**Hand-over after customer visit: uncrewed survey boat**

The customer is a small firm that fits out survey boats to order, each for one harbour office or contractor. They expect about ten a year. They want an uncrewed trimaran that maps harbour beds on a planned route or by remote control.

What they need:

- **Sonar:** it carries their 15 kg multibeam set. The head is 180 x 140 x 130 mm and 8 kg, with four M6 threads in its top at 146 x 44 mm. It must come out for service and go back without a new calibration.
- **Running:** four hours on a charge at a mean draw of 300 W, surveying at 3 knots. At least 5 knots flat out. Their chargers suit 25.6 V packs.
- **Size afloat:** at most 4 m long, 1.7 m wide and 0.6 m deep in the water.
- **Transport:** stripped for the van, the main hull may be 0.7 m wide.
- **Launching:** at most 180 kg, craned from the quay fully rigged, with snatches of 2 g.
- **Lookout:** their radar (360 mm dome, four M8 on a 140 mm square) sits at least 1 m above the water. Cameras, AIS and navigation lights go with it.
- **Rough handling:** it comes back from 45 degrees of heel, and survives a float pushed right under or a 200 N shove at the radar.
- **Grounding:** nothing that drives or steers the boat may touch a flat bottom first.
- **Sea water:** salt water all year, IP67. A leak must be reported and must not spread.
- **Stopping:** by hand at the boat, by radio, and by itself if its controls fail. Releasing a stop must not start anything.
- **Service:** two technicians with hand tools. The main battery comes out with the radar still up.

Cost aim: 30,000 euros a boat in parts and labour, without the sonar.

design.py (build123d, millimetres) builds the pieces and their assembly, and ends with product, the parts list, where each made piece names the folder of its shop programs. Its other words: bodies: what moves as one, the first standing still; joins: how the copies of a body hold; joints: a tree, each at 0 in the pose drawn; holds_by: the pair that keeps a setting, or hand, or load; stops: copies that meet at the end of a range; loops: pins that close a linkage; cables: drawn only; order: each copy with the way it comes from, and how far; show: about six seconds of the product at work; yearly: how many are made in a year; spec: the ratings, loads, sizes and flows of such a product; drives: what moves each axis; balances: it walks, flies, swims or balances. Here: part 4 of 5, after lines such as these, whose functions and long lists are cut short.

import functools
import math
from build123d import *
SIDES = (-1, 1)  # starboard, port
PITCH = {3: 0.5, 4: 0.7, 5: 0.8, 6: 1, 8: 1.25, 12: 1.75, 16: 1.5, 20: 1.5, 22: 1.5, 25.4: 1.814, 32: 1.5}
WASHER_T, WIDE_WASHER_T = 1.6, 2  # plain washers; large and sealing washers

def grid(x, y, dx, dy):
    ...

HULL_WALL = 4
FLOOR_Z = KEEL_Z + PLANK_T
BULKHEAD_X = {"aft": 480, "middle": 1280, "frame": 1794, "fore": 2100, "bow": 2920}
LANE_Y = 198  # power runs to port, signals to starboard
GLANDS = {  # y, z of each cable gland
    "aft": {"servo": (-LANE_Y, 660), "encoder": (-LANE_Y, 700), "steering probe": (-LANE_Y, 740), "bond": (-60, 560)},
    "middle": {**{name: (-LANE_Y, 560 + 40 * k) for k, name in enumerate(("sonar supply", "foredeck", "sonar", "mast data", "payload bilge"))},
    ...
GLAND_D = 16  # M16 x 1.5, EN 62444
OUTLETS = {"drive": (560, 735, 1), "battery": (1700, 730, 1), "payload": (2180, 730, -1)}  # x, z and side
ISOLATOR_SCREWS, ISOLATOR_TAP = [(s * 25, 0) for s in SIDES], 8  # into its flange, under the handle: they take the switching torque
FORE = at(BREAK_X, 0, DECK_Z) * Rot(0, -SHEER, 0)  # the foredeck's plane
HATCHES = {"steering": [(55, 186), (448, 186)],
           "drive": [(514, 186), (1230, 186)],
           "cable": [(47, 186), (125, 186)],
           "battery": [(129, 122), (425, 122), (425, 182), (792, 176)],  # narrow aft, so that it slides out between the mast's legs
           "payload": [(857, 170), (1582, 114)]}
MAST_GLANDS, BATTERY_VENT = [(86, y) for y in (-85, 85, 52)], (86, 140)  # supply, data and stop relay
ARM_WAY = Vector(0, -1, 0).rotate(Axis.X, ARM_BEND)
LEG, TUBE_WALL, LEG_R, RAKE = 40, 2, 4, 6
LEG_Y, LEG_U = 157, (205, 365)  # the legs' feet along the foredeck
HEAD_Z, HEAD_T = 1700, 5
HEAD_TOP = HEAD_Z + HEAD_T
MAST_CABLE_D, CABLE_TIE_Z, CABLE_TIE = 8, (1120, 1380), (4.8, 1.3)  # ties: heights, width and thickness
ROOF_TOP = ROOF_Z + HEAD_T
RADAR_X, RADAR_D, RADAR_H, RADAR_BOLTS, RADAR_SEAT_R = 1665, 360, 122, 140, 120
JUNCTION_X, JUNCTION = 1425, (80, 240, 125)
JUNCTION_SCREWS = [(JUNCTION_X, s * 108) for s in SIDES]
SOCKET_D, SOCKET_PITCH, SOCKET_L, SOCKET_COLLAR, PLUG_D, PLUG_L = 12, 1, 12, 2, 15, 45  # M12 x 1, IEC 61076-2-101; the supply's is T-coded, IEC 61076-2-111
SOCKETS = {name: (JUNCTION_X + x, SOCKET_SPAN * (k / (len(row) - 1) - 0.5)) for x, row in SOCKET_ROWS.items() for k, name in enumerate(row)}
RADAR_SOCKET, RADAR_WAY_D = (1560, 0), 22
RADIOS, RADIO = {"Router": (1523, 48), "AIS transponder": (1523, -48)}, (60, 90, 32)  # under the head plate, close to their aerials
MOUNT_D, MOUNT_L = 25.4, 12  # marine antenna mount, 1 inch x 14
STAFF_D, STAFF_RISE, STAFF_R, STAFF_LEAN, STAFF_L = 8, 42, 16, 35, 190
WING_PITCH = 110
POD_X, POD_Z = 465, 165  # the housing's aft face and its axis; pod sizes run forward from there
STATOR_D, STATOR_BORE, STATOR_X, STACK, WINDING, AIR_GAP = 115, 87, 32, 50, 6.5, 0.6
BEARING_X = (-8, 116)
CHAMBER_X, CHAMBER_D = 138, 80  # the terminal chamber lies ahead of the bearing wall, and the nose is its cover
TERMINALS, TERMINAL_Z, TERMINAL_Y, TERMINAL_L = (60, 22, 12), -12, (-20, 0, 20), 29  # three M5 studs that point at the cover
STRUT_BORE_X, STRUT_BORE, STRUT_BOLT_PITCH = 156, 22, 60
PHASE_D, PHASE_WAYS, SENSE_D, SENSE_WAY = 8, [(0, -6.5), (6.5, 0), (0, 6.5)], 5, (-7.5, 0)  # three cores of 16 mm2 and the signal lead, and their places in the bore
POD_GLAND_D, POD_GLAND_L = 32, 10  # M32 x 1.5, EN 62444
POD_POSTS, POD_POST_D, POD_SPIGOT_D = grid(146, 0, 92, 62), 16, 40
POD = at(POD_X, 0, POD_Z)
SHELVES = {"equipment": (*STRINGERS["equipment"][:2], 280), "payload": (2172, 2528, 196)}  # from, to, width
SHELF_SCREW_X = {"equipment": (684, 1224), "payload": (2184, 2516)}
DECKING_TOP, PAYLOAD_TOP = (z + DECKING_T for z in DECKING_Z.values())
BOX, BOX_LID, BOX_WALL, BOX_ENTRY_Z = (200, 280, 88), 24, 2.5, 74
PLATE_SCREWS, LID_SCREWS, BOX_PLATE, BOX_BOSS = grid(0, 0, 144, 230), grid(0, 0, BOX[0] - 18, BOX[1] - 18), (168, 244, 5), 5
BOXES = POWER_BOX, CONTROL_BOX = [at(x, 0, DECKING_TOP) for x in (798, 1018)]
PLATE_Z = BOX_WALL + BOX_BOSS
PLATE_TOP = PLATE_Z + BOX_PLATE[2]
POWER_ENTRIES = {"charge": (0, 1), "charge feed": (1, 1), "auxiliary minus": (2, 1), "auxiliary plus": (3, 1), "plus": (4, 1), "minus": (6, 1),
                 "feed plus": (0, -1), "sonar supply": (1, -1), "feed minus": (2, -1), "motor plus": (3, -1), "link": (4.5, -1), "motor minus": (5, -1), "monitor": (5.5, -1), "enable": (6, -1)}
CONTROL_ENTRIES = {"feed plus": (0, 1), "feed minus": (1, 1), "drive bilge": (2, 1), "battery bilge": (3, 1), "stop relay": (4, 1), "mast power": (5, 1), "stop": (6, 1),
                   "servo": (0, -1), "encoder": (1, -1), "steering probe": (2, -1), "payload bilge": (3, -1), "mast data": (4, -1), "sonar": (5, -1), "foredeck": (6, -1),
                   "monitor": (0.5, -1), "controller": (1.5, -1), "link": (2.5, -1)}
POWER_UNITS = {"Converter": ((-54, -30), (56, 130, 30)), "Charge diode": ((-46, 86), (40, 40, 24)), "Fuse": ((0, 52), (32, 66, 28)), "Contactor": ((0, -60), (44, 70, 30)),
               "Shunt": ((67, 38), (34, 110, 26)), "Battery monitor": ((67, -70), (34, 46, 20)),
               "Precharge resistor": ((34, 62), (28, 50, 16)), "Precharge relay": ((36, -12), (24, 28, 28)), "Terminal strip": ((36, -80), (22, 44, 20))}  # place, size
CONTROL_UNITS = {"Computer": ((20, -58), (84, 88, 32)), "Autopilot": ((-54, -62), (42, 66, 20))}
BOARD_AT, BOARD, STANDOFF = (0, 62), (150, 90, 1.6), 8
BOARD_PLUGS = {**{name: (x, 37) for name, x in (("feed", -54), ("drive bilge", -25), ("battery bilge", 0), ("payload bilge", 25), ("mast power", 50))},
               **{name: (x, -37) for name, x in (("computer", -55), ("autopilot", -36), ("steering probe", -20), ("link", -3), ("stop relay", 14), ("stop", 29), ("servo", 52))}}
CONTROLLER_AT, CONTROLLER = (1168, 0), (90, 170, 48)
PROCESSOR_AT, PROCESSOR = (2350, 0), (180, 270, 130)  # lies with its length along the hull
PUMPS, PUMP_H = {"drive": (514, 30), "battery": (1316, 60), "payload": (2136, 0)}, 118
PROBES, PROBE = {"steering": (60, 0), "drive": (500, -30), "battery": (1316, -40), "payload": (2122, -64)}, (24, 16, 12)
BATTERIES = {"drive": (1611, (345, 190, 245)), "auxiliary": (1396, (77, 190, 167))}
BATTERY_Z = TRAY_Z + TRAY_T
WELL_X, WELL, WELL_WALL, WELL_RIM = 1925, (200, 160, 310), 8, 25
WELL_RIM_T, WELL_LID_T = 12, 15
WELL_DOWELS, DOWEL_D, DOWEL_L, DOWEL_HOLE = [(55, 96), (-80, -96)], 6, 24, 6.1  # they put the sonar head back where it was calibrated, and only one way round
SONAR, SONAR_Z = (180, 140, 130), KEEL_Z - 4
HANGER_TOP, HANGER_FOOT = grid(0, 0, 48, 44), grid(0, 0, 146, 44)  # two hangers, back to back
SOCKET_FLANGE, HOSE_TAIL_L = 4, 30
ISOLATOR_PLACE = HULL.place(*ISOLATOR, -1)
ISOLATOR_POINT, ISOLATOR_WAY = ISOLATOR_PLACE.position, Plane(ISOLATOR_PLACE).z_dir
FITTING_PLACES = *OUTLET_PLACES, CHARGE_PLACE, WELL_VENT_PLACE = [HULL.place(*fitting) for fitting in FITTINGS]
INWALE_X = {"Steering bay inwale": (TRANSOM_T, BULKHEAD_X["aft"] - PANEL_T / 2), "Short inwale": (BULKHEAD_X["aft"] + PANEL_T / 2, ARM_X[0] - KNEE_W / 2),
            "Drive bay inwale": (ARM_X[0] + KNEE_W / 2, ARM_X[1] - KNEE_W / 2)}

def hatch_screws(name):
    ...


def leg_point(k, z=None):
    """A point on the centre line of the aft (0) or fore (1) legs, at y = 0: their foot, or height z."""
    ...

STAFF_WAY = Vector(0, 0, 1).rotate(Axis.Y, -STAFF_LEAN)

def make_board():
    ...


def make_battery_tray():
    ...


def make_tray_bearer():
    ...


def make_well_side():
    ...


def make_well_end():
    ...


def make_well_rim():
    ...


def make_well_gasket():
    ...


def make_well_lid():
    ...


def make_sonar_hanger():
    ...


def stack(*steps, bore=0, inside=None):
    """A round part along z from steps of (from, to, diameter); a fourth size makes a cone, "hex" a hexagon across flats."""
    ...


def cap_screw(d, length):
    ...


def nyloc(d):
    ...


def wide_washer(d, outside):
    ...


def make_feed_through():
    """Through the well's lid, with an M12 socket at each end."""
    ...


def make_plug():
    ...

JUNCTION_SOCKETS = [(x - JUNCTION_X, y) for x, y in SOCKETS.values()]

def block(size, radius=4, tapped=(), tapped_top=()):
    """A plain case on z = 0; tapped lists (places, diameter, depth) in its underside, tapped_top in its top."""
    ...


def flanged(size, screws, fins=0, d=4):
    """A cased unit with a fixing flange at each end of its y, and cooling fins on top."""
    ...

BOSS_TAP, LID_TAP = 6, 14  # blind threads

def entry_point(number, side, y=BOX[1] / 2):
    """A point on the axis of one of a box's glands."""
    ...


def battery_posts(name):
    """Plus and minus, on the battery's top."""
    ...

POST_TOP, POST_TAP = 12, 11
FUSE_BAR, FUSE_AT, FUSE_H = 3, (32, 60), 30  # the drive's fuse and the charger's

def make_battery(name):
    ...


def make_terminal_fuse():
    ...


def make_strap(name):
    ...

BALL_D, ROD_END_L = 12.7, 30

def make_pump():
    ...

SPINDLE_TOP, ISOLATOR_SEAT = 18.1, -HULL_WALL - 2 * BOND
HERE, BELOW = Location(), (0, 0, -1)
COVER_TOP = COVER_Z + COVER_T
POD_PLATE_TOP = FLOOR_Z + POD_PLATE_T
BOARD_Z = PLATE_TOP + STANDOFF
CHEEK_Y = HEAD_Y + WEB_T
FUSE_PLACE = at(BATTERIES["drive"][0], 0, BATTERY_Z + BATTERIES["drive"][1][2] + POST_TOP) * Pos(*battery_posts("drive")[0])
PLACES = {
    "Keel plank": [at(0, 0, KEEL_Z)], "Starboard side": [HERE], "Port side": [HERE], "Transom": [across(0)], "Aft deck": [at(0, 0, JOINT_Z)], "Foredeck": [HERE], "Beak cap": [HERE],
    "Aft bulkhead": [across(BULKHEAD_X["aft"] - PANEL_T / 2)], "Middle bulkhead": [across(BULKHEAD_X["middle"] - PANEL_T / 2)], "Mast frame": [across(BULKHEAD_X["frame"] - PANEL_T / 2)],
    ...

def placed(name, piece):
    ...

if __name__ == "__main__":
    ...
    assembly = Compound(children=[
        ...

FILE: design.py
        *placed("Unit screw", cap_screw(4, 8)),  # Unit screw
        *placed("Board standoff", stack((-4, 0, 3), (0, STANDOFF, 5.5, "hex"), inside=stack((STANDOFF - 6, STANDOFF, 3)))),  # Board standoff
        *placed("Watchdog board", make_board()),  # Watchdog board
        *placed("Board screw", cap_screw(3, 6)),  # Board screw
        *placed("Motor controller", flanged(CONTROLLER, grid(0, 0, CONTROLLER[0] - 24, CONTROLLER[1] + 14), 7)),  # Motor controller
        *placed("Sonar processor", flanged(PROCESSOR, grid(0, 0, PROCESSOR[0] - 24, PROCESSOR[1] + 14), 12)),  # Sonar processor
        *placed("Shelf screw", cap_screw(4, 10)),  # Shelf screw
        *placed("Bilge pump", make_pump()),  # Bilge pump
        *placed("Leak probe", block(PROBE, 2)),  # Leak probe
        *placed("Tray bearer", make_tray_bearer()),  # Tray bearer
        *placed("Battery tray", make_battery_tray()),  # Battery tray
        *placed("Drive battery", make_battery("drive")),  # Drive battery
        *placed("Auxiliary battery", make_battery("auxiliary")),  # Auxiliary battery
        *placed("Terminal fuse", make_terminal_fuse()),  # Terminal fuse
        *placed("Terminal bolt", cap_screw(8, 12)),  # Terminal bolt
        *placed("Long battery strap", make_strap("drive")),  # Long battery strap
        *placed("Short battery strap", make_strap("auxiliary")),  # Short battery strap
        *placed("Well side", make_well_side()),  # Well side
        *placed("Well end", make_well_end()),  # Well end
        *placed("Well rim", make_well_rim()),  # Well rim
        *placed("Well gasket", make_well_gasket()),  # Well gasket
        *placed("Well lid", make_well_lid()),  # Well lid
        *placed("Well screw", cap_screw(5, 25)),  # Well screw
        *placed("Well dowel", stack((0, 0.6, DOWEL_D - 1.2, DOWEL_D), (0.6, DOWEL_L - 0.6, DOWEL_D), (DOWEL_L - 0.6, DOWEL_L, DOWEL_D, DOWEL_D - 1.2))),  # Well dowel
        *placed("Well socket", make_feed_through()),  # Well socket
        *placed("Sonar plug", make_plug()),  # Sonar plug
        *placed("Well hose tail", stack((-12, 0, GLAND_D), (0, 8, 20, "hex"), (8, HOSE_TAIL_L, 10), bore=7)),  # Well hose tail
        *placed("Sonar head", block(SONAR, 8, tapped_top=[(HANGER_FOOT, 6, 14)])),  # Sonar head
        *placed("Sonar hanger", make_sonar_hanger()),  # Sonar hanger
        *placed("Sonar screw", cap_screw(6, 12)),  # Sonar screw
        *placed("Hanger washer", wide_washer(6, 16)),  # Hanger washer
        *placed("Hanger screw", cap_screw(6, 30)),  # Hanger screw
        *placed("Hanger nut", nyloc(6)),  # Hanger nut
    ])


# ---- Pieces
# Screws, nuts, washers and pins are stainless A4. Screws in metal threads take medium thread lock, which also keeps salt water from between stainless and aluminium; hatch screws take grease.
ASA, ACETAL, STAINLESS = "ASA", "acetal (POM)", "stainless steel 316"
SHEET, BAR, SECTION = "aluminium 5052-H32", "aluminium 6061-T6", "aluminium 6063-T6"
YELLOW, PALE, WHITE_PLASTIC, GREY, BLACK, DARK, RED = "#f6ee2e plastic", "light grey plastic", "white plastic", "#b4b4c0 plastic", "black plastic", "#23232c plastic", "#d42a2a plastic"
WHITE, COVER, CARBON, POD_BLACK, ANODISED, RUBBER = "white paint", "#6c6c8c paint", "#4e3c42 paint", "black paint", "anodised aluminium", "black rubber"
STEEL, DARK_STEEL = "stainless steel", "black stainless steel"


def made(material, finish):
    return {"material": material, "finish": finish}


def standard(name, finish=STEEL):
    return {"bought": name, "finish": finish}


def bought(name, material, finish, grams, threads=()):
    return {"bought": name, "material": material, "finish": finish, "grams": grams, **({"threads": threads} if threads else {})}


def thread(is_male, d, start, end, pitch=None):
    return {"male": is_male, "d": d, "pitch": pitch or PITCH[d], "from": list(start), "to": list(end)}


def male(d, length):
    return [thread(True, d, (0, 0, 0), (0, 0, -length))]


def female(d, depth, places=((0, 0),), z=0):
    return [thread(False, d, (x, y, z), (x, y, z + depth)) for x, y in places]


def sockets(places):
    return [thread(True, SOCKET_D, (x, y, -SOCKET_COLLAR), (x, y, -SOCKET_L), SOCKET_PITCH) for x, y in places]


PIECES = {
    # hull
    "Keel plank": made(ASA, YELLOW),
    "Starboard side": made(ASA, YELLOW),
    "Port side": made(ASA, YELLOW),
    "Transom": made(ASA, YELLOW),
    "Aft deck": made(ASA, YELLOW),
    "Foredeck": made(ASA, YELLOW),
    "Beak cap": made("PA12", "#f6ee2e paint"),
    "Aft bulkhead": made(ASA, PALE),
    "Middle bulkhead": made(ASA, PALE),
    "Mast frame": made(ASA, PALE),
    "Fore bulkhead": made(ASA, PALE),
    "Bow bulkhead": made(ASA, PALE),
    "Beak frame": made("PA12", WHITE_PLASTIC),
    "Mast girder": made(ASA, PALE),
    "Bow foam": bought("two-part polyurethane resin, poured, foams to 35 kg/m3, 13 litres", "foam", "cream foam", 440),
    "Starboard bow rail": bought("D-section rubbing strip 15 x 9, 1.85 m", "rubber EPDM", RUBBER, 220),
    "Port bow rail": bought("D-section rubbing strip 15 x 9, 1.85 m", "rubber EPDM", RUBBER, 220),
    "Starboard sheer strap": bought("half-oval ASA moulding 30 x 3, 2.12 m, laid in warm", ASA, PALE, 195),
    "Port sheer strap": bought("half-oval ASA moulding 30 x 3, 2.12 m, laid in warm", ASA, PALE, 195),
    "Steering bay inwale": made(ASA, PALE),
    "Short inwale": made(ASA, PALE),
    "Drive bay inwale": made(ASA, PALE),
    "Lifting eye": bought("folding pad eye, ring 6 mm, two M6 screws, 400 kg, stainless A4", "stainless steel 316", STEEL, 60),
    "Lifting eye screw": standard("ISO7380 M6x25"),
    "Stern eye plate": made(SHEET, ANODISED),
    "Bow eye plate": made(STAINLESS, STEEL),
    "Bow eye bolt": standard("ISO4762 M6x30"),
    "Bow eye washer": bought("large washer ISO7093 M6, 18 x 1.6, stainless", "stainless steel 316", STEEL, 3),
    "Bow eye nut": standard("ISO7040 M6"),
    "Steering hatch tape": bought("double-sided acrylic foam sealing tape 20 x 1.5, by the metre", "foam", RUBBER, 32),
    "Steering hatch rim": made(SHEET, "#2a2428 paint"),
    "Steering hatch gasket": made("foam", RUBBER),
    "Steering hatch cover": made(SHEET, COVER),
    "Drive hatch tape": bought("double-sided acrylic foam sealing tape 20 x 1.5, by the metre", "foam", RUBBER, 46),
    "Drive hatch rim": made(SHEET, "#2a2428 paint"),
    "Drive hatch gasket": made("foam", RUBBER),
    "Drive hatch cover": made(SHEET, COVER),
    "Cable hatch tape": bought("double-sided acrylic foam sealing tape 20 x 1.5, by the metre", "foam", RUBBER, 18),
    "Cable hatch rim": made(SHEET, "#2a2428 paint"),
    "Cable hatch gasket": made("foam", RUBBER),
    "Cable hatch cover": made(SHEET, COVER),
    "Battery hatch tape": bought("double-sided acrylic foam sealing tape 20 x 1.5, by the metre", "foam", RUBBER, 42),
    "Battery hatch rim": made(SHEET, "#2a2428 paint"),
    "Battery hatch gasket": made("foam", RUBBER),
    "Battery hatch cover": made(SHEET, COVER),
    "Payload hatch tape": bought("double-sided acrylic foam sealing tape 20 x 1.5, by the metre", "foam", RUBBER, 42),
    "Payload hatch rim": made(SHEET, "#2a2428 paint"),
    "Payload hatch gasket": made("foam", RUBBER),
    "Payload hatch cover": made(SHEET, COVER),
    "Hatch screw": standard("ISO7380 M5x12", DARK_STEEL),
    "Bulkhead gland": bought("nylon dome gland M16 for 4.5 to 10 mm cable, IP68", "PA6", GREY, 7, male(16, 8)),
    "Drain plug": bought("drain plug M16 x 1.5 with sealing ring", "PA6", BLACK, 6, male(16, 10)),
    "Vent plug": bought("pressure vent plug M16 x 1.5 with membrane, IP68", "PA6", GREY, 4, male(16, 10)),
    "Bulkhead vent": bought("pressure vent plug M16 x 1.5 with membrane, IP68", "PA6", GREY, 4, male(16, 10)),
    "Towing eye": bought("long-shank eye bolt M8 x 25 with a DIN 580 ring, 140 kg, stainless A4", "stainless steel 316", STEEL, 52, male(8, 25)),
    "Towing eye washer": bought("sealing washer M8, 22 x 2, stainless with bonded EPDM", "stainless steel 316", STEEL, 3),
    "Towing eye nut": standard("ISO7040 M8"),
    "Bilge outlet": bought("skin fitting M22 x 1.5 for 19 mm hose, with non-return valve", "acetal (POM)", WHITE_PLASTIC, 22, male(22, 14)),
    "Charge socket": bought("panel charge socket M22 with cap, 30 A, IP68", "PA6", BLACK, 35, male(22, 14)),
    "Well vent": bought("open skin fitting M22 x 1.5 for 10 mm hose", "acetal (POM)", WHITE_PLASTIC, 14, male(22, 14)),
    "Fitting nut": bought("lock nut M22 x 1.5, nylon", "PA6", BLACK, 3, female(22, 6)),
    "Battery isolator": bought("two-pole battery isolator switch 100 A, sealed, with two-screw flange and T handle", "PA6-GF30", BLACK, 185,
                               [thread(True, 12, (0, 0, -4), (0, 0, 8))] + female(5, -14, z=SPINDLE_TOP) + female(5, -ISOLATOR_TAP, ISOLATOR_SCREWS, ISOLATOR_SEAT)),
    "Isolator handle": bought("two-pole battery isolator switch 100 A, sealed, with two-screw flange and T handle", "PA6", RED, 20),
    "Handle screw": standard("ISO7380 M5x12", DARK_STEEL),
    "Isolator nut": bought("sealing nut M12, stainless with bonded washer", "stainless steel 316", DARK_STEEL, 6, female(12, 5)),
    "Isolator screw washer": bought("sealing washer M5, 12 x 2, stainless with bonded EPDM", "stainless steel 316", DARK_STEEL, 1),
    "Isolator screw": standard("ISO7380 M5x12", DARK_STEEL),
    # floats and arms
    "Float starboard shell": made(ASA, YELLOW),
    "Float port shell": made(ASA, YELLOW),
    "Float keel strap": bought("triangular ASA fillet moulding 30 wide, 1.55 m, laid in warm", ASA, PALE, 150),
    "Float foam": bought("two-part polyurethane resin, poured, foams to 35 kg/m3, 41 litres", "foam", "cream foam", 1440),
    "Float transom": made(ASA, YELLOW),
    "Float deck": made(ASA, YELLOW),
    "Float pad": made(STAINLESS, STEEL),
    "Starboard float rail": bought("D-section rubbing strip 15 x 9, 1.55 m", "rubber EPDM", RUBBER, 185),
    "Port float rail": bought("D-section rubbing strip 15 x 9, 1.55 m", "rubber EPDM", RUBBER, 185),
    "Cross tube": made(BAR, ANODISED),
    "Cross tube knee": made("PA12", WHITE_PLASTIC),
    "Arm": made(SECTION, CARBON),
    "Arm root": made("PA12", CARBON),
    "Arm foot": made("PA12", CARBON),
    "Arm bolt": standard("ISO7380 M8x60", DARK_STEEL),
    "Arm nut": standard("ISO7040 M8", DARK_STEEL),
    "Float bolt washer": standard("ISO7089 M8"),
    "Float bolt": standard("ISO4762 M8x25"),
    # mast
    "Mast backing plate": made(STAINLESS, STEEL),
    "Mast foot pad": made("rubber EPDM", RUBBER),
    "Mast foot": made(SHEET, WHITE),
    "Mast gusset": made(SHEET, WHITE),
    "Mast bolt washer": standard("ISO7089 M8"),
    "Mast bolt": standard("ISO4762 M8x25"),
    "Aft mast leg": made(SECTION, WHITE),
    "Fore mast leg": made(SECTION, WHITE),
    "Mast brace": made(SHEET, WHITE),
    "Mast tie": made(SECTION, WHITE),
    "Cable tie": bought("cable tie 4.8 x 250, nylon, 220 N, UV-stabilised", "PA6", WHITE_PLASTIC, 1.5),
    "Head plate": made(SHEET, WHITE),
    "Head cheek": made(SHEET, WHITE),
    "Head post": made(SECTION, WHITE),
    "Head roof": made(SHEET, WHITE),
    "Antenna bracket": made(SHEET, WHITE),
    "Flat antenna": bought("flat GNSS compass antenna, 12 V 3 W, IP67", "ASA", WHITE_PLASTIC, 650, female(5, 11, grid(0, 0, WING_PITCH, WING_PITCH))),
    "Flat antenna screw": standard("ISO4762 M5x12"),
    "Radar base": bought("marine radar, 360 mm radome with scanner motor and heading encoder, 12 V 20 W, 36 rpm", "ASA", WHITE_PLASTIC, 2700,
                         female(8, 18, grid(0, 0, RADAR_BOLTS, RADAR_BOLTS)) + sockets([(RADAR_SOCKET[0] - RADAR_X, RADAR_SOCKET[1])])),
    "Radar scanner": bought("marine radar, 360 mm radome with scanner motor and heading encoder, 12 V 20 W, 36 rpm", "aluminium", "aluminium", 700),
    "Radar dome": bought("marine radar, 360 mm radome with scanner motor and heading encoder, 12 V 20 W, 36 rpm", "ASA", WHITE_PLASTIC, 600),
    "Radar bolt": standard("ISO4762 M8x20"),
    "Junction box": bought("mast junction box with Ethernet switch, 14 sealed M12 sockets and a T-coded M12 power inlet, 12 V 5 W, IP67", "PC", GREY, 900,
                           female(5, 10, [(0, y) for _, y in JUNCTION_SCREWS]) + sockets(JUNCTION_SOCKETS)),
    "Junction box screw": standard("ISO4762 M5x12"),
    "Mast plug": bought("M12 plug with sealing clamp for cable of 3 to 8, keyed, IP67", "PA6", BLACK, 14, [thread(False, SOCKET_D, (0, 0, 0), (0, 0, SOCKET_L - 1), SOCKET_PITCH)]),
    "Mast supply plug": bought("M12 power plug with sealing clamp for cable of 6 to 8, T-coded, 12 A, IP67", "PA6", BLACK, 14, [thread(False, SOCKET_D, (0, 0, 0), (0, 0, SOCKET_L - 1), SOCKET_PITCH)]),
    "Grommet": bought("push-in grommet 8 x 16 for a panel of 5", "rubber EPDM", RUBBER, 2),
    "Router": bought("LTE and Wi-Fi router with control receiver, stop and arming relays, 12 V 5 W, IP67", "ASA", WHITE_PLASTIC, 190),
    "AIS transponder": bought("class B AIS transponder, 12 V 2 W, IP67", "ASA", WHITE_PLASTIC, 190),
    "Radio screw": standard("ISO4762 M4x8"),
    "Front camera": bought("marine IP camera, 12 V 4 W, IP67", "aluminium", DARK, 220),
    "Front camera screw": standard("ISO4762 M4x8"),
    "Side camera": bought("flush marine camera M16, 12 V 2 W, IP68", "PC", DARK, 45, male(16, 12)),
    "Starboard light": bought("LED side light M16, green, 12 V 1 W", "PC", "#d8f0dc plastic", 25, male(16, 12)),
    "Port light": bought("LED side light M16, red, 12 V 1 W", "PC", "#f0d4d4 plastic", 25, male(16, 12)),
    "Masthead light": bought("VHF and AIS whip aerial 490 mm on a 1-14 mount, with a white all-round LED light 12 V 2 W in its tip", "PC", WHITE_PLASTIC, 20),
    "Light lock nut": bought("lock nut M16 x 1.5, nylon", "PA6", GREY, 2, female(16, 5)),
    "Camera lock nut": bought("lock nut M16 x 1.5, nylon", "PA6", GREY, 2, female(16, 5)),
    "Antenna lock nut": bought("thin lock nut 1-14, nylon", "PA6", GREY, 3, female(MOUNT_D, 6)),
    "Satellite antenna": bought("satellite dome antenna on a 1-14 mount, 12 V 6 W", "ASA", WHITE_PLASTIC, 550, male(MOUNT_D, MOUNT_L)),
    "Whip aerial": bought("VHF and AIS whip aerial 490 mm on a 1-14 mount, with a white all-round LED light 12 V 2 W in its tip", "PA6-GF30", WHITE_PLASTIC, 160, male(MOUNT_D, MOUNT_L)),
    "Stick antenna": bought("LTE and Wi-Fi stick antenna on a 1-14 mount", "ASA", WHITE_PLASTIC, 180, male(MOUNT_D, MOUNT_L)),
    "Flag staff": made(STAINLESS, STEEL),
    "Flag": bought("boat ensign 170 x 260 with a sleeve", "fabric", "#e8305a fabric", 12),
    "Flag lashing": bought("polyester whipping twine 1 mm, 0.4 m", "fabric", "white fabric", 0.4),
    "Staff nut": standard("ISO4035 M8"),
    "Stop button": bought("emergency stop button 22 mm, 40 mm head, twist release, 2 NC, IP67", "PA6", RED, 56, male(22, 13)),
    "Stop button nut": bought("lock nut M22 x 1.5, nylon", "PA6", BLACK, 3, female(22, 6)),
    "Deck gland": bought("nylon dome gland M16 for 4.5 to 10 mm cable, IP68", "PA6", GREY, 7, male(16, 8)),
    "Deck camera": bought("marine dome camera M16, 12 V 4 W, IP67", "ASA", WHITE_PLASTIC, 240, male(16, 12)),
    "Deck camera window": bought("marine dome camera M16, 12 V 4 W, IP67", "PC", DARK, 5),
    "Beacon base": bought("amber LED beacon with sounder M16, 12 V 5 W, IP67", "ASA", WHITE_PLASTIC, 220, male(16, 12)),
    "Beacon lamp": bought("amber LED beacon with sounder M16, 12 V 5 W, IP67", "PC", "#f2a65a plastic", 60),
    "Beacon sounder": bought("amber LED beacon with sounder M16, 12 V 5 W, IP67", "PC", DARK, 10),
    "Deck lock nut": bought("lock nut M16 x 1.5, nylon", "PA6", GREY, 2, female(16, 5)),
    # pod and skeg
    "Pod housing": made(BAR, POD_BLACK),
    "Pod tail cap": made(BAR, POD_BLACK),
    "Pod nose": made(ACETAL, BLACK),
    "Pod shaft": made(STAINLESS, STEEL),
    "Propeller": bought("weedless propeller 250 x 220 pitch, three blades, right-hand, pin drive", "PA6-GF30", BLACK, 330),
    "Rotor hub": made(BAR, "aluminium"),
    "Rotor hub pin": bought("spring pin ISO 8752 5 x 35, stainless", "stainless steel 316", STEEL, 4),
    "Propeller motor stator": bought("frameless torque motor 115 x 50, bore 72, 8.2 N m, Hall sensors and thermistor, wound for 24 V 1 kW", "laminated silicon steel", "steel", 1100),
    "Propeller motor windings": bought("frameless torque motor 115 x 50, bore 72, 8.2 N m, Hall sensors and thermistor, wound for 24 V 1 kW", "copper, potted", "copper", 375),
    "Propeller motor rotor": bought("frameless torque motor 115 x 50, bore 72, 8.2 N m, Hall sensors and thermistor, wound for 24 V 1 kW", "steel ring with neodymium magnets", "nickel", 683),
    "Pod bearing inner ring": bought("sealed ball bearing 6203-2RS, 17 x 40 x 12", "bearing steel 100Cr6", "steel", 20),
    "Pod bearing outer ring": bought("sealed ball bearing 6203-2RS, 17 x 40 x 12", "bearing steel 100Cr6", "steel", 45),
    "Shaft circlip": bought("external circlip 17 x 1 to DIN 471", "spring steel", "blackened spring steel", 1),
    "Bore circlip": bought("bore circlip DIN 472 40 x 1.75, groove 42.5 x 1.85", "spring steel", "blackened spring steel", 5),
    "Pod shaft seal": bought("rotary shaft seal 16 x 30 x 7, type A, nbr, stainless spring", "rubber NBR", RUBBER, 7),
    "Tail cap O-ring": standard("ORING 112x2.5", RUBBER),
    "Tail cap screw": standard("ISO7380 M5x12"),
    "Nose O-ring": standard("ORING 76x2.5", RUBBER),
    "Nose screw washer": standard("ISO7089 M5"),
    "Nose screw": standard("ISO4762 M5x30"),
    "Pod terminal block": bought("stud terminal block, three poles M5, 100 A", "PBT-GF30", BLACK, 55),
    "Terminal block screw": standard("ISO4762 M4x10"),
    "Pod signal plug": bought("plug and socket, 10 ways, keyed and latched, in an adhesive holder", "PA6", BLACK, 6),
    "Drive pin": standard("ISO2338 5x35"),
    "Propeller washer": standard("ISO7089 M12"),
    "Propeller nut": standard("ISO7040 M12"),
    "Pod strut": made(BAR, POD_BLACK),
    "Strut O-ring": standard("ORING 24x2", RUBBER),
    "Pod bolt O-ring": standard("ORING 9x2", RUBBER),
    "Strut flange": made(BAR, POD_BLACK),
    "Strut gasket": made("rubber EPDM", RUBBER),
    "Pod backing plate": made(SHEET, ANODISED),
    "Pod gland": bought("nylon dome gland M32 with sealing ring and a four-hole insert, IP68", "PA6", GREY, 36, male(POD_GLAND_D, POD_GLAND_L)),
    "Pod bolt washer": bought("bonded sealing washer M8, 14 x 1, stainless ring with an NBR lip", "stainless steel 316", STEEL, 1),
    "Pod bolt": standard("ISO4762 M8x110"),
    "Flange bolt washer": standard("ISO7089 M8"),
    "Flange bolt": standard("ISO4762 M8x25"),
    "Skeg": made(SHEET, POD_BLACK),
    "Skeg base": made(SHEET, POD_BLACK),
    "Skeg bolt washer": bought("sealing washer M8, 22 x 2, stainless with bonded EPDM", "stainless steel 316", STEEL, 3),
    "Skeg bolt": standard("ISO4762 M8x20"),
    "Anode": bought("zinc disc anode 60 mm with M6 insert", "zinc", "zinc", 210, female(6, 12)),
    "Anode washer": bought("serrated lock washer DIN 6798 A M6, 11 x 0.7, stainless", "stainless steel 316", STEEL, 0.4),
    "Anode screw": standard("ISO4762 M6x16"),
    "Cooling post": made(BAR, POD_BLACK),
    "Cooling post screw": standard("ISO10642 M5x16"),
    "Pod leak probe": bought("leak probe, two electrodes", "ABS", BLACK, 10),
    # steering
    "Rudder blade": made("PA12", BLACK),
    "Rudder stock": made(STAINLESS, STEEL),
    "Rudder tube": made(BAR, ANODISED),
    "Bonding clamp": bought("earthing band clamp for pipe of 18 to 48, stainless", "stainless steel 316", STEEL, 35),
    "Blade pin": bought("spring pin ISO 8752 5 x 26, stainless", "stainless steel 316", STEEL, 3),
    "Rudder bush": made(ACETAL, WHITE_PLASTIC),
    "Rudder seal": bought("rotary shaft seal 16 x 30 x 7, type A, nbr, stainless spring", "rubber NBR", RUBBER, 7),
    "Lower thrust washer": bought("PTFE washer 20 x 34 x 1.5", "PTFE", WHITE_PLASTIC, 2),
    "Upper thrust washer": bought("PTFE washer 16 x 34 x 1.5", "PTFE", WHITE_PLASTIC, 2),
    "Tiller": made(BAR, ANODISED),
    "Tiller pin": bought("spring pin ISO 8752 5 x 35, stainless", "stainless steel 316", STEEL, 4),
    "Link washer": standard("ISO7089 M6"),
    "Rod end ball": bought("female rod end M6, right-hand, bore 6, 6.8 kN, stainless", "stainless steel 420", "chrome", 5),
    "Link screw": standard("ISO4762 M6x20"),
    "Rod end": bought("female rod end M6, right-hand, bore 6, 6.8 kN, stainless", "stainless steel 316", STEEL, 20, [thread(False, 6, (ROD_END_L, 0, 0), (ROD_END_L - 12, 0, 0))]),
    "Link rod": standard("ROD M6x140"),
    "Link nut": standard("ISO4035 M6"),
    "Steering shelf": made(ASA, PALE),
    "Steering servo": bought("sealed rotary servo actuator 12 V, geared 200:1, 18 N m, 30 N m peak, with encoder, IP67", "aluminium", BLACK, 1100),
    "Steering servo output": bought("sealed rotary servo actuator 12 V, geared 200:1, 18 N m, 30 N m peak, with encoder, IP67", "stainless steel 316", STEEL, 100),
    "Servo screw": standard("ISO4762 M5x16"),
    "Rudder stop post": made(BAR, ANODISED),
    "Rudder stop buffer": bought("rubber tube 14 x 20, cut to 22", "rubber EPDM", RUBBER, 4),
    "Stop post bolt": standard("ISO4762 M8x50"),
    "Stop post washer": bought("large washer ISO7093 M8, 24 x 2, stainless", "stainless steel 316", STEEL, 6),
    "Stop post nut": standard("ISO7040 M8"),
    "Encoder bracket": made(SHEET, ANODISED),
    "Encoder bracket screw": standard("ISO4762 M5x14"),
    "Rudder encoder": bought("absolute magnetic encoder M16, 14 bit, 12 V, IP67", "PBT-GF30", BLACK, 25, male(16, 11.5)),
    "Encoder magnet": standard("MAGNET 10x3", "nickel"),
    # electrics and payload
    "Equipment stringer": made(ASA, PALE),
    "Payload stringer": made(ASA, PALE),
    "Stringer insert": standard("INSERT M5x10", "brass"),
    "Shelf shim": bought("slotted laminated shim 20 x 24 x 2, peels in steps of 0.05", "PET", PALE, 1),
    "Stringer screw": standard("ISO7380 M5x16"),
    "Equipment shelf": made(SHEET, ANODISED),
    "Payload shelf": made(SHEET, ANODISED),
    "Power box": bought("die-cast aluminium enclosure base 280 x 200 x 88 with fixing lugs and 14 glands M16, IP67", "aluminium", "light grey paint", 1180,
                        female(4, -LID_TAP, LID_SCREWS, BOX[2]) + female(4, -BOSS_TAP, PLATE_SCREWS, PLATE_Z)),
    "Electronics box": bought("die-cast aluminium enclosure base 280 x 200 x 88 with fixing lugs and 17 glands M16, IP67", "aluminium", "light grey paint", 1200,
                              female(4, -LID_TAP, LID_SCREWS, BOX[2]) + female(4, -BOSS_TAP, PLATE_SCREWS, PLATE_Z)),
    "Power plate": made(SHEET, ANODISED),
    "Electronics plate": made(SHEET, ANODISED),
    "Box lid": bought("die-cast aluminium enclosure lid 280 x 200 x 24 with seal, IP67", "aluminium", "light grey paint", 550),
    "Plate thermal pad": bought("thermal gap pad 80 x 80 x 6, soft, 3 W/mK", "silicone", GREY, 105),
    "Box screw": standard("ISO4762 M4x10"),
    "Plate screw": standard("ISO4762 M4x10"),
    "Lid screw": standard("ISO4762 M4x35"),
    "Converter": bought("DC-DC charger 24 V to 12 V, 15 A, with fused outputs", "aluminium", "aluminium", 320),
    "Charge diode": bought("ideal diode module 40 A 60 V, potted", "aluminium", "aluminium", 70),
    "Fuse": bought("fuses 63 A, 25 A and 3 A, 58 V, in a covered three-way holder", "PBT-GF30", BLACK, 75),
    "Contactor": bought("sealed DC contactor 100 A with mirror contact, coil 12 V 0.3 A", "PBT-GF30", BLACK, 200),
    "Shunt": bought("battery monitor shunt 100 A 50 mV", "brass", "brass", 160),
    "Battery monitor": bought("battery monitor module for a 50 mV shunt, counts ampere-hours, isolated CAN, 24 V 0.2 W, with fused supply lead", "ABS", BLACK, 40),
    "Precharge resistor": bought("wirewound resistor 22 ohm 50 W in an aluminium case", "aluminium", "aluminium", 35),
    "Precharge relay": bought("sealed flange relay 30 V 10 A, coil 12 V 0.1 A", "PBT-GF30", BLACK, 30),
    "Terminal strip": bought("terminal strip, six ways, one of them with a 0.5 A fuse", "PA6", GREY, 30),
    "Computer": bought("fanless mission computer, 12 V 12 W", "aluminium", BLACK, 420),
    "Autopilot": bought("autopilot with inertial sensor, 12 V 2 W", "PC", "orange plastic", 70),
    "Unit screw": standard("ISO4762 M4x8"),
    "Board standoff": bought("hexagon standoff M3 x 8, male and female", "stainless steel 303", STEEL, 2, male(3, 4) + female(3, -6, z=STANDOFF)),

    "Watchdog board": made("FR4", "green"),
    "Board screw": standard("ISO4762 M3x6"),
    "Motor controller": bought("brushless motor controller 24 V, 60 A, 120 A peak, CAN, with a wired enable input, IP67", "aluminium", "aluminium", 900),
    "Sonar processor": bought("multibeam sonar processor with motion sensor, 12 V 45 W, IP67", "aluminium", "dark grey paint", 7000),
    "Shelf screw": standard("ISO4762 M4x10"),
    "Bilge pump": bought("submersible bilge pump 12 V 2 A, 30 l/min, clipped into its strainer base", "ABS", "blue plastic", 280),
    "Leak probe": bought("leak probe, two electrodes", "ABS", BLACK, 10),
    "Tray bearer": made(ASA, PALE),
    "Battery tray": made(SHEET, ANODISED),
    "Drive battery": bought("LiFePO4 battery 25.6 V 100 Ah with BMS, thermistor and two handles, IP67", "ABS", "#1d4f91 plastic", 21000, female(8, -POST_TAP, battery_posts("drive")[:1], BATTERIES["drive"][1][2] + POST_TOP)),
    "Auxiliary battery": bought("LiFePO4 battery 12.8 V 20 Ah with BMS, thermistor and fuse, IP67", "ABS", "#1d4f91 plastic", 2700),
    "Terminal fuse": bought("terminal fuses 100 A and 30 A, 58 V, on a two-way holder, with cover", "tinned copper", RED, 120),
    "Terminal bolt": standard("ISO4762 M8x12"),
    "Long battery strap": bought("webbing battery strap 25 mm with cam buckle, 1 m", "fabric", "black fabric", 60),
    "Short battery strap": bought("webbing battery strap 25 mm with cam buckle, 0.8 m", "fabric", "black fabric", 55),
    "Well side": made(ASA, PALE),
    "Well end": made(ASA, PALE),
    "Well rim": made(ASA, PALE),
    "Well gasket": made("foam", RUBBER),
    "Well lid": made(ACETAL, BLACK),
    "Well screw": standard("ISO4762 M5x25"),
    "Well dowel": standard("ISO2338 6x24"),
    "Well socket": bought("panel feed-through M16 x 1.5 with sealing ring and a keyed M12 socket at each end, potted, IP68", "stainless steel 316", STEEL, 40,
                          male(GLAND_D, WELL_LID_T) + [thread(True, SOCKET_D, (0, 0, z), (0, 0, z + s * (SOCKET_L - SOCKET_COLLAR)), SOCKET_PITCH) for s, z in zip(SIDES, (-WELL_LID_T - SOCKET_COLLAR, SOCKET_FLANGE))]),
    "Sonar plug": bought("M12 plug with sealing clamp for cable of 3 to 8, keyed, IP68", "PA6", BLACK, 14, [thread(False, SOCKET_D, (0, 0, 0), (0, 0, SOCKET_L - 1), SOCKET_PITCH)]),
    "Well hose tail": bought("hose tail M16 x 1.5 for 10 mm hose, with sealing ring", "acetal (POM)", WHITE_PLASTIC, 8, male(GLAND_D, 12)),
    "Sonar head": bought("multibeam sonar head 400 kHz, submersible", "titanium and polyurethane", DARK, 8000, female(6, -14, HANGER_FOOT, SONAR[2])),
    "Sonar hanger": made(STAINLESS, STEEL),
    "Sonar screw": standard("ISO4762 M6x12"),
    "Hanger washer": bought("sealing washer M6, 16 x 2, stainless with bonded EPDM", "stainless steel 316", STEEL, 2),
    "Hanger screw": standard("ISO4762 M6x30"),
    "Hanger nut": standard("ISO7040 M6"),
}
for name, piece in PIECES.items():
    if "bought" not in piece:
        piece["folder"] = name.lower().replace(" ", "_")


def copies(*names):
    """The copies of these pieces; a name that ends in a number is one copy."""
    return [copy for name in names for copy in ([f"{name}-{k + 1}" for k in range(len(PLACES[name]))] if name in PLACES else [name])]


def place_of(copy):
    name, _, number = copy.rpartition("-")
    return PLACES[name][int(number) - 1]


# ---- Joins
def join(kind, first, *others):
    return [[a, b, kind] for a in copies(first) for b in copies(*others)]


def join_each(kind, first, *others):
    return [[a, b, kind] for other in others for a, b in zip(copies(first), copies(other))]


HULL_SIDES = ("Starboard side", "Port side")
BULKHEADS = ("Aft bulkhead", "Middle bulkhead", "Mast frame", "Fore bulkhead", "Bow bulkhead")
STRINGER_NAMES, INWALES = ("Equipment stringer", "Payload stringer"), tuple(INWALE_X)
JOINS = [
    # methacrylate adhesive throughout hull, floats and arms, with a fillet inside each seam; tapes and foam gaskets are self-adhesive
    # rub rails, battery tray, skeg base, cooling posts and every bolt through the skin are bedded in polyurethane sealant, which also tacks the mast's backing plates until their bolts are in
    # of each bilge pump only the strainer base is bonded, and the pump clips out of it
    *join("glue", "Keel plank", *HULL_SIDES, "Transom", *BULKHEADS[:4], *STRINGER_NAMES, "Well side", "Well end", "Rudder tube", "Tray bearer", "Bilge pump", "Leak probe"),
    *[j for side in HULL_SIDES for j in join("glue", side, "Transom", *BULKHEADS, "Aft deck", "Foredeck", "Beak cap", "Cross tube")],
    *join("glue", "Starboard side", "Port side", "Starboard bow rail"), *join("glue", "Port side", "Port bow rail"), *join("glue", "Bow foam", "Bow bulkhead"),
    *[j for k, side in enumerate(HULL_SIDES) for j in join("glue", side, side.replace("side", "sheer strap"), *[f"{name}-{k + 1}" for name in INWALES])],
    *join("glue", "Foredeck", "Starboard sheer strap", "Port sheer strap", "Bow eye plate"), *join("glue", "Aft deck", *INWALES, "Stern eye plate", "Cross tube knee"),
    *join("glue", "Beak frame", "Foredeck", *HULL_SIDES, "Bow eye plate"), *join("glue", "Middle bulkhead", "Cross tube knee-2", "Cross tube knee-4"),
    *[j for k, knee in enumerate(copies("Cross tube knee")) for j in join("glue", knee, HULL_SIDES[k // 2], f"Cross tube-{k % 2 + 1}")],
    *join("glue", "Aft deck", "Transom", *BULKHEADS[:2], "Foredeck", "Steering hatch tape", "Drive hatch tape"),
    *join("glue", "Foredeck", "Beak cap", *BULKHEADS[2:], "Mast girder", "Cable hatch tape", "Battery hatch tape", "Payload hatch tape", "Mast backing plate"), *join("glue", "Mast girder", *BULKHEADS[1:3]),
    *[j for name in HATCHES for j in join("glue", f"{name.title()} hatch rim", f"{name.title()} hatch tape", f"{name.title()} hatch gasket")],
    *join("glue", "Steering shelf", "Transom", "Aft bulkhead", "Rudder tube"),
    *join("glue", "Payload stringer", "Fore bulkhead"),
    *[[stringer, insert, "press"] for stringer, insert in zip([copy for name in SHELVES for copy in copies(f"{name.title()} stringer") for _ in SHELF_SCREW_X[name]], copies("Stringer insert"))],
    *join("glue", "Well side", "Well end", "Well rim"), *join("glue", "Well rim", "Well end", "Well gasket", "Well dowel"),
    *join_each("glue", "Float starboard shell", "Float port shell", "Float transom", "Float deck"), *join_each("glue", "Float port shell", "Float transom", "Float deck"),
    *join_each("glue", "Float keel strap", "Float starboard shell", "Float port shell"), *join_each("glue", "Float foam", "Float deck"),
    *join_each("glue", "Float transom", "Float foam", "Float deck"), *join("glue", "Float deck-1", "Float pad-1", "Float pad-2"), *join("glue", "Float deck-2", "Float pad-3", "Float pad-4"),
    *join("glue", "Starboard float rail", "Float starboard shell-1"), *join("glue", "Port float rail", "Float port shell-2"),
    *join_each("glue", "Arm", "Arm root", "Arm foot"),
    # TIG fillets on mast and skeg
    *join_each("weld", "Mast foot", "Aft mast leg", "Fore mast leg", "Mast gusset"),
    *[j for leg in ("Aft mast leg", "Fore mast leg") for j in join_each("weld", leg, "Mast gusset", "Mast brace", "Head cheek")],
    *join("weld", "Mast tie", "Fore mast leg"), *join("weld", "Head plate", "Aft mast leg", "Fore mast leg", "Head cheek", "Head post"),
    *join("weld", "Head roof", "Head post", "Antenna bracket"), *join("weld", "Skeg base", "Skeg", "Cooling post"), *join("tie", "Flag lashing", "Flag", "Flag staff"),
    *join("tie", "Aft mast leg-1", "Cable tie-1", "Cable tie-2"), *join("tie", "Aft mast leg-2", "Cable tie-3", "Cable tie-4"),
    # retaining compound under stator, rotor and hub; the aft bearing takes the thrust and the fore one floats
    # the two lip seals run on a ground, hard-chromed land, with the room between them packed with marine grease
    # the aft outer ring is a push fit between shoulder and circlip, and the drive pin a light drive fit that the propeller's nut clamps
    *join("glue", "Pod housing", "Propeller motor stator", "Pod leak probe", "Pod signal plug"), *join("glue", "Rotor hub", "Propeller motor rotor", "Pod shaft"), *join("press", "Rotor hub pin", "Rotor hub"),
    *join("press", "Pod shaft", "Pod bearing inner ring", "Drive pin"), *join("press", "Pod tail cap", "Pod bearing outer ring-1", "Pod shaft seal"),
    *join("snap", "Shaft circlip", "Pod shaft"), *join("snap", "Bore circlip", "Pod tail cap"),
    *join("glue", "Rudder stock", "Rudder blade", "Encoder magnet"), *join("press", "Blade pin", "Rudder stock", "Rudder blade"), *join("press", "Rudder tube", "Rudder bush", "Rudder seal"),
    *join_each("press", "Tiller", "Tiller pin"), *join_each("glue", "Rudder stop post", "Rudder stop buffer"), *join("glue", "Battery tray", "Tray bearer"), *join("clamp", "Bonding clamp", "Rudder tube"),
    # the straps are drawn tight by their cam buckles
    *join("tie", "Long battery strap", "Drive battery", "Battery tray"), *join("tie", "Short battery strap", "Auxiliary battery", "Battery tray"),
]


# ---- Order of assembly
FORWARD, AFT, PORT, STARBOARD, ABOVE = (1, 0, 0), (-1, 0, 0), (0, 1, 0), (0, -1, 0), (0, 0, 1)
DECK_UP = tuple(Plane(FORE).z_dir)
BATTERY_LIFT = 575  # between the rim of its hatch and the tie of the mast


def put(way, travel, *names):
    """A step for each piece, all coming from one way."""
    return [{"put": [name] if name[0] == "@" else copies(name), "from": list(way), "travel": travel} for name in names]


def unit(way, travel, *names):
    """One step for the parts of a bought unit."""
    return [{"put": copies(*names), "from": list(way), "travel": travel}]


def fit(travel, *names):
    """Steps for pieces that come along their own axis."""
    steps = {}
    for copy in copies(*names):
        steps.setdefault((copy.rpartition("-")[0], tuple(round(v, 5) + 0 for v in Plane(place_of(copy)).z_dir)), []).append(copy)
    return [{"put": group, "from": list(way), "travel": travel} for (_, way), group in steps.items()]


def led(what, *moves):
    """A step for a piece, or a list of copies, that leaves its place by these moves."""
    return [{"put": what if isinstance(what, list) else copies(what), "path": [list(move) for move in moves]}]


def laid(how, *names):
    return [{"put": copies(name), "in_place": how} for name in names]


def group(name, first, *steps):
    return [{"group": name, "steps": [{"put": copies(first)}, *steps]}]


def screws_of(hatch):
    owners = [name for name in HATCHES for _ in hatch_screws(name)]
    return [copy for copy, owner in zip(copies("Hatch screw"), owners) if owner == hatch]


def float_steps(k):
    n, side = k + 1, ("Starboard", "Port")[k]
    return [*group(f"float deck {n}", f"Float deck-{n}", *put(BELOW, 20, f"Float pad-{2 * n - 1}", f"Float pad-{2 * n}")),
            *group(f"float {n}", f"Float starboard shell-{n}", *put(PORT, 100, f"Float transom-{n}", f"Float keel strap-{n}", f"Float port shell-{n}"), *laid("poured", f"Float foam-{n}"),
                   *put(ABOVE, 30, f"@float deck {n}"), *put((STARBOARD, PORT)[k], 90, f"{side} float rail"))]


def arm_steps(k):
    n, side = k + 1, SIDES[k // 2]
    return [*group(f"arm {n}", f"Arm-{n}", *put((0, -side, 0), 130, f"Arm root-{n}"), *put((0, -side * ARM_WAY.Y, ARM_WAY.Z), 70, f"Arm foot-{n}")), *put((0, side, 0), 130, f"@arm {n}")]


ORDER = [
    # the bonded hull
    {"put": copies("Keel plank")},
    *put(ABOVE, 400, "Transom", *BULKHEADS[:4], *STRINGER_NAMES, "Well end", "Well side", "Well rim", "Tray bearer", "Battery tray", "Mast girder"),
    *fit(40, "Bulkhead gland", "Stringer insert", "Well dowel", "Bilge pump", "Leak probe"),
    *group("rudder tube", "Rudder tube", *put(BELOW, 30, "Rudder bush-1"), *put(ABOVE, 40, "Rudder bush-2", "Rudder seal", "Bonding clamp")), *put(ABOVE, 560, "@rudder tube"),
    *group("steering shelf", "Steering shelf", *fit(60, "Rudder stop post", "Rudder stop buffer", "Stop post bolt", "Stop post washer", "Stop post nut")), *put(ABOVE, 300, "@steering shelf"),
    *fit(40, "Shelf shim", "Equipment shelf", "Payload shelf", "Stringer screw"),
    *group("starboard side", "Starboard side", *put(PORT, 250, "Starboard sheer strap", *copies("Cross tube knee")[:2], *[f"{name}-1" for name in INWALES])),
    *group("port side", "Port side", *put(STARBOARD, 250, "Port sheer strap", *copies("Cross tube knee")[2:], *[f"{name}-2" for name in INWALES])),
    *put(STARBOARD, 300, "@starboard side"), *put(PORT, 300, "Bow bulkhead", "@port side"), *laid("poured", "Bow foam"),
    *fit(40, "Bulkhead vent", "Drain plug", "Towing eye", "Towing eye washer", "Towing eye nut", "Bilge outlet", "Charge socket", "Well vent"),
    *[step for copy in copies("Fitting nut") for step in led(copy, Plane(place_of(copy)).z_dir * 90, (0, 0, 200))], *put(PORT, 600, "Cross tube"),
    *group("beak frame", "Beak frame", *put(AFT, 20, "Bow eye plate"), *fit(40, "Bow eye bolt", "Bow eye washer", "Bow eye nut")),
    *group("aft deck", "Aft deck", *put(BELOW, 20, "Stern eye plate")), *group("foredeck", "Foredeck", *put(tuple(-v for v in DECK_UP), 120, "Mast backing plate"), *put(BELOW, 120, "@beak frame")),
    *put(ABOVE, 120, "@aft deck", "@foredeck", "Beak cap"), *fit(30, "Lifting eye", "Lifting eye screw"),
    *put(STARBOARD, 60, "Starboard bow rail"), *put(PORT, 60, "Port bow rail"), *fit(20, "Vent plug-1", *[f"{name.title()} hatch {part}" for name in HATCHES for part in ("tape", "rim", "gasket")], "Well gasket"),
    # mast
    *group("mast", "Head plate", *put(BELOW, 30, "Aft mast leg", "Fore mast leg", "Mast foot"), *put(FORWARD, 50, "Mast tie"), *put(PORT, 20, "Mast brace-1"), *put(STARBOARD, 20, "Mast brace-2"),
           *put(STARBOARD, 20, "Mast gusset-1", "Head cheek-1"), *put(PORT, 20, "Mast gusset-2", "Head cheek-2"), *fit(30, "Head post", "Head roof", "Antenna bracket"),
           *unit(ABOVE, 30, "Whip aerial", "Masthead light"), *fit(30, "Starboard light", "Port light", "Side camera", "Satellite antenna", "Stick antenna", "Antenna lock nut"),
           *[step for copy in copies("Light lock nut", "Camera lock nut") for step in led(copy, Plane(place_of(copy)).z_dir * 80, (400, 0, 0))],
           *led("Junction box", (0, 0, SOCKET_L + 1), (-150, 0, 0)), *led(copies("Radar base", "Radar dome", "Radar scanner"), (0, 0, SOCKET_L + 1), (330, 0, 0)),
           *fit(30, "Grommet", "Junction box screw", "Radar bolt", "Front camera", "Front camera screw", "Flat antenna", "Flat antenna screw", *RADIOS, "Radio screw", "Mast plug", "Mast supply plug"),
           *group("staff", "Flag staff", *put(BELOW, 30, "Staff nut-1"), *put(tuple(STAFF_WAY), STAFF_L, "Flag"), *laid("wound", "Flag lashing")), *put(ABOVE, 30, "@staff"), *fit(20, "Staff nut-2")),
    *put(DECK_UP, 100, "Mast foot pad", "@mast"),
    *[step for name in ("Mast bolt washer", "Mast bolt") for copy in copies(name) for step in led(copy, Vector(DECK_UP) * 120, (0, place_of(copy).position.Y, 0))], *laid("tied", "Cable tie"),
    # all that follows goes in from outside or through a hatch, and comes out the same way: steering
    *group("rudder", "Rudder stock", *put(BELOW, 260, "Rudder blade"), *fit(40, "Blade pin"), *put(ABOVE, 320, "Lower thrust washer", "Encoder magnet")), *put(BELOW, 320, "@rudder"),
    *unit(ABOVE, 400, "Steering servo", "Steering servo output"),
    *fit(60, "Servo screw", "Upper thrust washer", "Tiller"), *fit(40, "Tiller pin", "Link washer"),
    *group("link", "Link rod", *put(AFT, 30, "Link nut-1"), *put(FORWARD, 30, "Link nut-2"), *unit(AFT, 20, "Rod end-1", "Rod end ball-1"), *unit(FORWARD, 20, "Rod end-2", "Rod end ball-2")),
    *put(ABOVE, 280, "@link"), *fit(40, "Link screw", "Encoder bracket", "Encoder bracket screw", "Rudder encoder"),
    # pod: it is wired through its open nose, shut and pressure-tested on the bench, and goes on with its leads
    *group("rotor", "Pod shaft", *unit(AFT, 170, "Pod bearing inner ring-1", "Pod bearing outer ring-1"), *put(AFT, 170, "Shaft circlip", "Pod tail cap"),
           *put(FORWARD, 130, "Bore circlip", "Rotor hub", "Propeller motor rotor"), *fit(70, "Rotor hub pin"),
           *unit(FORWARD, 20, "Pod bearing inner ring-2", "Pod bearing outer ring-2"), *put(AFT, 120, "Pod shaft seal-1", "Pod shaft seal-2"), *put(FORWARD, 120, "Tail cap O-ring")),
    *group("pod", "Pod housing", *fit(130, "Pod leak probe"), *unit(AFT, 110, "Propeller motor stator", "Propeller motor windings"), *put(AFT, 130, "@rotor"), *fit(20, "Tail cap screw"),
           *fit(80, "Pod terminal block", "Terminal block screw", "Pod signal plug", "Drive pin"), *put(AFT, 100, "Propeller"), *fit(30, "Propeller washer", "Propeller nut"),
           *put(ABOVE, 20, "Strut O-ring-1", "Pod bolt O-ring-1", "Pod bolt O-ring-2", "Pod strut", "Strut O-ring-2", "Pod bolt O-ring-3", "Pod bolt O-ring-4", "Strut flange"),
           *fit(140, "Pod bolt washer", "Pod bolt", "Strut gasket", "Pod gland"),
           *group("nose", "Pod nose", *put(AFT, 20, "Nose O-ring")), *put(FORWARD, 20, "@nose"), *fit(80, "Nose screw washer", "Nose screw")),
    *put(BELOW, 60, "@pod"), *led("Pod backing plate", (0, 0, 250), (130, 0, 0), (0, 0, 450)),
    *[step for name in ("Flange bolt washer", "Flange bolt") for step in led(name, (0, 0, 400), (160, 0, 0), (0, 0, 200))],
    # skeg: once it is bedded, the shelf is screwed down on its posts, and the slotted shims are drawn out, peeled to fit and put back
    *group("skeg", "Skeg base", *put(BELOW, 20, "Skeg"), *fit(20, "Cooling post", "Anode", "Anode washer", "Anode screw")), *put(BELOW, 140, "@skeg"),
    *fit(40, "Skeg bolt washer", "Skeg bolt", "Cooling post screw"),
    # electrics and payload
    *led("Motor controller", (0, 0, 30), (-70, 0, 0), (0, 0, 420)), *fit(500, "Sonar processor", "Shelf screw"),
    *fit(420, "Power box", "Electronics box", "Plate thermal pad", "Power plate", "Electronics plate"),
    *fit(100, "Box screw", "Plate screw", *POWER_UNITS, *CONTROL_UNITS, "Unit screw", "Board standoff", "Watchdog board", "Board screw", "Box lid", "Lid screw"),
    *group("sonar", "Sonar head", *fit(30, "Sonar hanger", "Sonar screw", "Well lid", "Hanger washer", "Hanger screw", "Hanger nut", "Well socket", "Sonar plug-1", "Well hose tail")),
    *put(ABOVE, 620, "@sonar"), *fit(330, "Well screw", "Sonar plug-2"),
    *led("Battery isolator", ISOLATOR_WAY * -24, (0, 0, -90), (170, 190, 0), (0, 0, 260)), *fit(20, "Isolator nut", "Isolator screw washer", "Isolator screw", "Isolator handle", "Handle screw"),
    *led("Auxiliary battery", (100, 0, 0), (0, 0, BATTERY_LIFT), (400, 0, 0)), *led("Drive battery", (0, 0, BATTERY_LIFT), (400, 0, 0)),
    *laid("threaded", "Long battery strap", "Short battery strap"), *fit(400, "Terminal fuse", "Terminal bolt"),
    # covers
    *group("cable cover", "Cable hatch cover", *fit(30, "Deck gland", "Vent plug-2", *copies("Deck lock nut")[:-2])),
    *group("battery cover", "Battery hatch cover", *fit(60, "Stop button", "Stop button nut")),
    *group("payload cover", "Payload hatch cover", *unit(DECK_UP, 20, "Deck camera", "Deck camera window"), *unit(DECK_UP, 20, "Beacon base", "Beacon lamp", "Beacon sounder"), *fit(20, *copies("Deck lock nut")[-2:])),
    *put(DECK_UP, 70, "@cable cover", "@payload cover"), {"put": ["@battery cover"], "path": [list(Vector(DECK_UP) * 140), list(Plane(FORE).x_dir * 320)]},
    *fit(20, "Steering hatch cover", "Drive hatch cover"), *[step for name in HATCHES for step in fit(220, *screws_of(name))],
    # arms and floats
    *[step for k in range(4) for step in arm_steps(k)], *fit(70, "Arm bolt", "Arm nut"),
    *float_steps(0), *float_steps(1), *put(BELOW, 50, "@float 1", "@float 2"), *fit(60, "Float bolt washer", "Float bolt"),
]


# ---- Cables, inside the hull
# A lead of several cores is drawn as one, without its lugs and plugs, and so is each hose with its two clips
def cable(d, finish, *corners):
    """A cable on straight runs between these corners, bent round each."""
    corners = [Vector(c) for c in corners]
    ways = [(b - a).normalized() for a, b in zip(corners, corners[1:])]
    through = [(corners[0], ways[0])]
    for corner, before, after in zip(corners[1:], ways, ways[1:]):
        back = 3.4 * d * math.tan(math.radians(before.get_angle(after)) / 2)
        through += [(corner - before * back, before), (corner + after * back, after)]
    through.append((corners[-1], ways[-1]))
    return {"d": d, "finish": finish, "through": [["hull", [round(v, 1) for v in p], [round(v, 3) for v in way]] for p, way in through]}


def point(place, x=0, y=0, z=0):
    return (place * Pos(x, y, z)).position


def out_of(box, entry, terminal, dip=0, via=(), lane=LANE_Y):
    """From a terminal in a box up to the height of a gland (less dip, to pass under other leads on its way by via), and out through it to the cable lane."""
    x, y, z = entry_point(*entry, BOX[1] / 2 - 16)
    jog = [] if abs(terminal[0] - x) < 0.1 and not dip else [point(box, x, y, z)]
    return [point(box, *terminal), *[point(box, *p, z - dip) for p in (terminal[:2], *via)], *jog, point(box, *entry_point(*entry, lane))]


def unit_top(units, name, dx=0, dy=0):
    (x, y), size = units[name]
    return (x + dx, y + dy, PLATE_TOP + size[2])


def plug(name, dx=0):
    return (BOARD_AT[0] + BOARD_PLUGS[name][0] + dx, BOARD_AT[1] + BOARD_PLUGS[name][1], BOARD_Z + BOARD[2])


def power(name, unit_name, dx, dy, **way):
    return out_of(POWER_BOX, POWER_ENTRIES[name], unit_top(POWER_UNITS, unit_name, dx, dy), **way)


def control(name, terminal=None, **way):
    return out_of(CONTROL_BOX, CONTROL_ENTRIES[name], terminal or plug(name), **way)


def through_gland(run, bulkhead, name, x):
    """A run that has left its box, up to the height of its gland and along the hull to x."""
    z = GLANDS[bulkhead][name][1]
    return [*run, (run[-1].X, run[-1].Y, z), (x, run[-1].Y, z)]


def to_height(run, z):
    return [*run, (run[-1].X, run[-1].Y, z)]


def over_to(run, end, z):
    """A run that has left its box, up to z, over the lids and down to its end."""
    return [*to_height(run, z), *down_to(end, z)]


def bridge(box, a, b, higher=0):
    z = BOX_ENTRY_Z + 14 + higher
    return [point(box, *a), point(box, *a[:2], z), point(box, *b[:2], z), point(box, *b)]


def jumper(a, b, higher=-32):
    """A light lead between two units in the power box, under the heavy ones."""
    return bridge(POWER_BOX, unit_top(POWER_UNITS, *a), unit_top(POWER_UNITS, *b), higher)


def down_to(p, z):
    return [(p[0], p[1], z), p]


def battery_post(name, k):
    x, size = BATTERIES[name]
    return (x + battery_posts(name)[k][0], battery_posts(name)[k][1], BATTERY_Z + size[2] + POST_TOP)


def fuse_stud(k, z):
    """Up from one of the terminal fuses to height z."""
    return down_to(tuple(point(FUSE_PLACE, FUSE_AT[k], 0, FUSE_H)), z)[::-1]


def controller_stud(dx, dy):
    return (CONTROLLER_AT[0] + dx, CONTROLLER_AT[1] + dy, DECKING_TOP + CONTROLLER[2])


def down_the_strut(stud, way, z, *on_to):
    """From the controller, aft at height z and down through the pod's gland, and on by these points in the pod."""
    return [*down_to(controller_stud(stud, 74), z)[::-1], (POD_X + STRUT_BORE_X + way[0], way[1], z), *[point(POD, *p) for p in on_to]]


def flying_lead(y, z, end):
    """From the motor's end turns through the bearing wall at y, z, to its end in the terminal chamber."""
    start, out = STATOR_X + STACK + WINDING, (STATOR_BORE / 2 + 4) / math.hypot(y, z)
    return [point(POD, *p) for p in ((start, out * y, out * z), (start + 8, out * y, out * z), (BEARING_X[1] - 7, y, z), (end[0], y, z), end)]


def flange_bolt(k):
    return (POD_X + POD_POSTS[k][0], POD_POSTS[k][1], POD_PLATE_TOP + WASHER_T + 8)


def pump_top(bay, dx=0, dy=0):
    return (PUMPS[bay][0] + dx, PUMPS[bay][1] + dy, FLOOR_Z + (100 if dx or dy else PUMP_H))


def probe_top(bay):
    return (*PROBES[bay], FLOOR_Z + PROBE[2])


def outlet(bay, run):
    """Along the axis of a bilge outlet to its hose tail."""
    place = OUTLET_PLACES[list(OUTLETS).index(bay)]
    return [point(place, z=-36 - run), point(place, z=-36)]


def under_cover(p, depth, z):
    """Up from height z to the end of a fitting that hangs under a foredeck cover."""
    end = point(FORE, *p, COVER_TOP - depth)
    return [end - Vector(DECK_UP) * ((end.Z - z) / DECK_UP[2]), end]


def socket(name, z):
    """Down from one of the junction box's sockets, through its plug, to height z."""
    return down_to((*SOCKETS[name], HEAD_TOP - SOCKET_L), z)[::-1]


def radio(name, dx, dy, z):
    """Up from height z to a connector under one of the radios."""
    return down_to((RADIOS[name][0] + dx, RADIOS[name][1] + dy, HEAD_Z - RADIO[2]), z)


def on_leg(side, z, d=MAST_CABLE_D, inboard=0):
    """The middle of a cable that lies on an aft leg's aft face."""
    return leg_point(0, z) + Vector(-(LEG + d) / 2, side * (LEG_Y - inboard), 0).rotate(Axis.Y, -RAKE)


def through_deck(k, z):
    return [under_cover(MAST_GLANDS[k], 0, z)[0], point(FORE, *MAST_GLANDS[k], 70)]


def up_the_mast(k, z):
    return [*through_deck(k, z), on_leg(SIDES[k], 1060), on_leg(SIDES[k], 1500), on_leg(SIDES[k], 1550, inboard=40), *socket(("supply", "data")[k], 1610)[::-1]]


def past_the_well(name, x):
    """From the starboard lane in the battery bay past the sonar well and through the fore bulkhead to x."""
    y, z = GLANDS["fore"][name]
    return [(BULKHEAD_X["frame"] - 120, y - 32, z), (WELL_X, y, z), (x, y, z)]


def to_roof(name, p):
    """From a plug, up behind the junction box and over it to a stud under the roof."""
    x, y, z = JUNCTION_X - JUNCTION[0] / 2 - 16, SOCKETS[name][1], STUD_Z - 14
    return [*socket(name, 1640), (x, y, 1640), (x, y, z), *down_to((*p, STUD_Z), z)]


def to_cheek(name, side, x, z):
    """From a plug to a camera or light in a cheek."""
    return [*socket(name, 1630), (x, side * 135, z), (x, side * (CHEEK_Y - 12), z)]


PLUS, MINUS, SIGNAL, EARTH, HOSE = "red rubber", "black rubber", "grey rubber", "green rubber", "white rubber"
ISOLATOR_STUDS = [point(ISOLATOR_PLACE, dx, dy, -HULL_WALL - 56) for dy in (-12, 12) for dx in (-12, 12)]  # drive out and in, auxiliary out and in
ISOLATOR_TAILS = [p - ISOLATOR_WAY * 45 for p in ISOLATOR_STUDS]
PROCESSOR_TOP = PAYLOAD_TOP + PROCESSOR[2]
PROCESSOR_END = PROCESSOR_AT[0] - PROCESSOR[1] / 2 + 11
BAY = BULKHEAD_X["middle"] + 70
LOW_LANE, INNER_LANE = 486, 182  # under the leads that leave the boxes, and inboard of them
STUD_Z = ROOF_TOP - MOUNT_L
LUG_X, SENSE_X = CHAMBER_X + TERMINAL_L - 3, STRUT_BORE_X + SENSE_WAY[0]  # the motor's own lugs lie outermost on the studs
RELAY_LEAD_D, RELAY_LEAD_BESIDE = 5, 6.6  # it shares the ties of the data lead
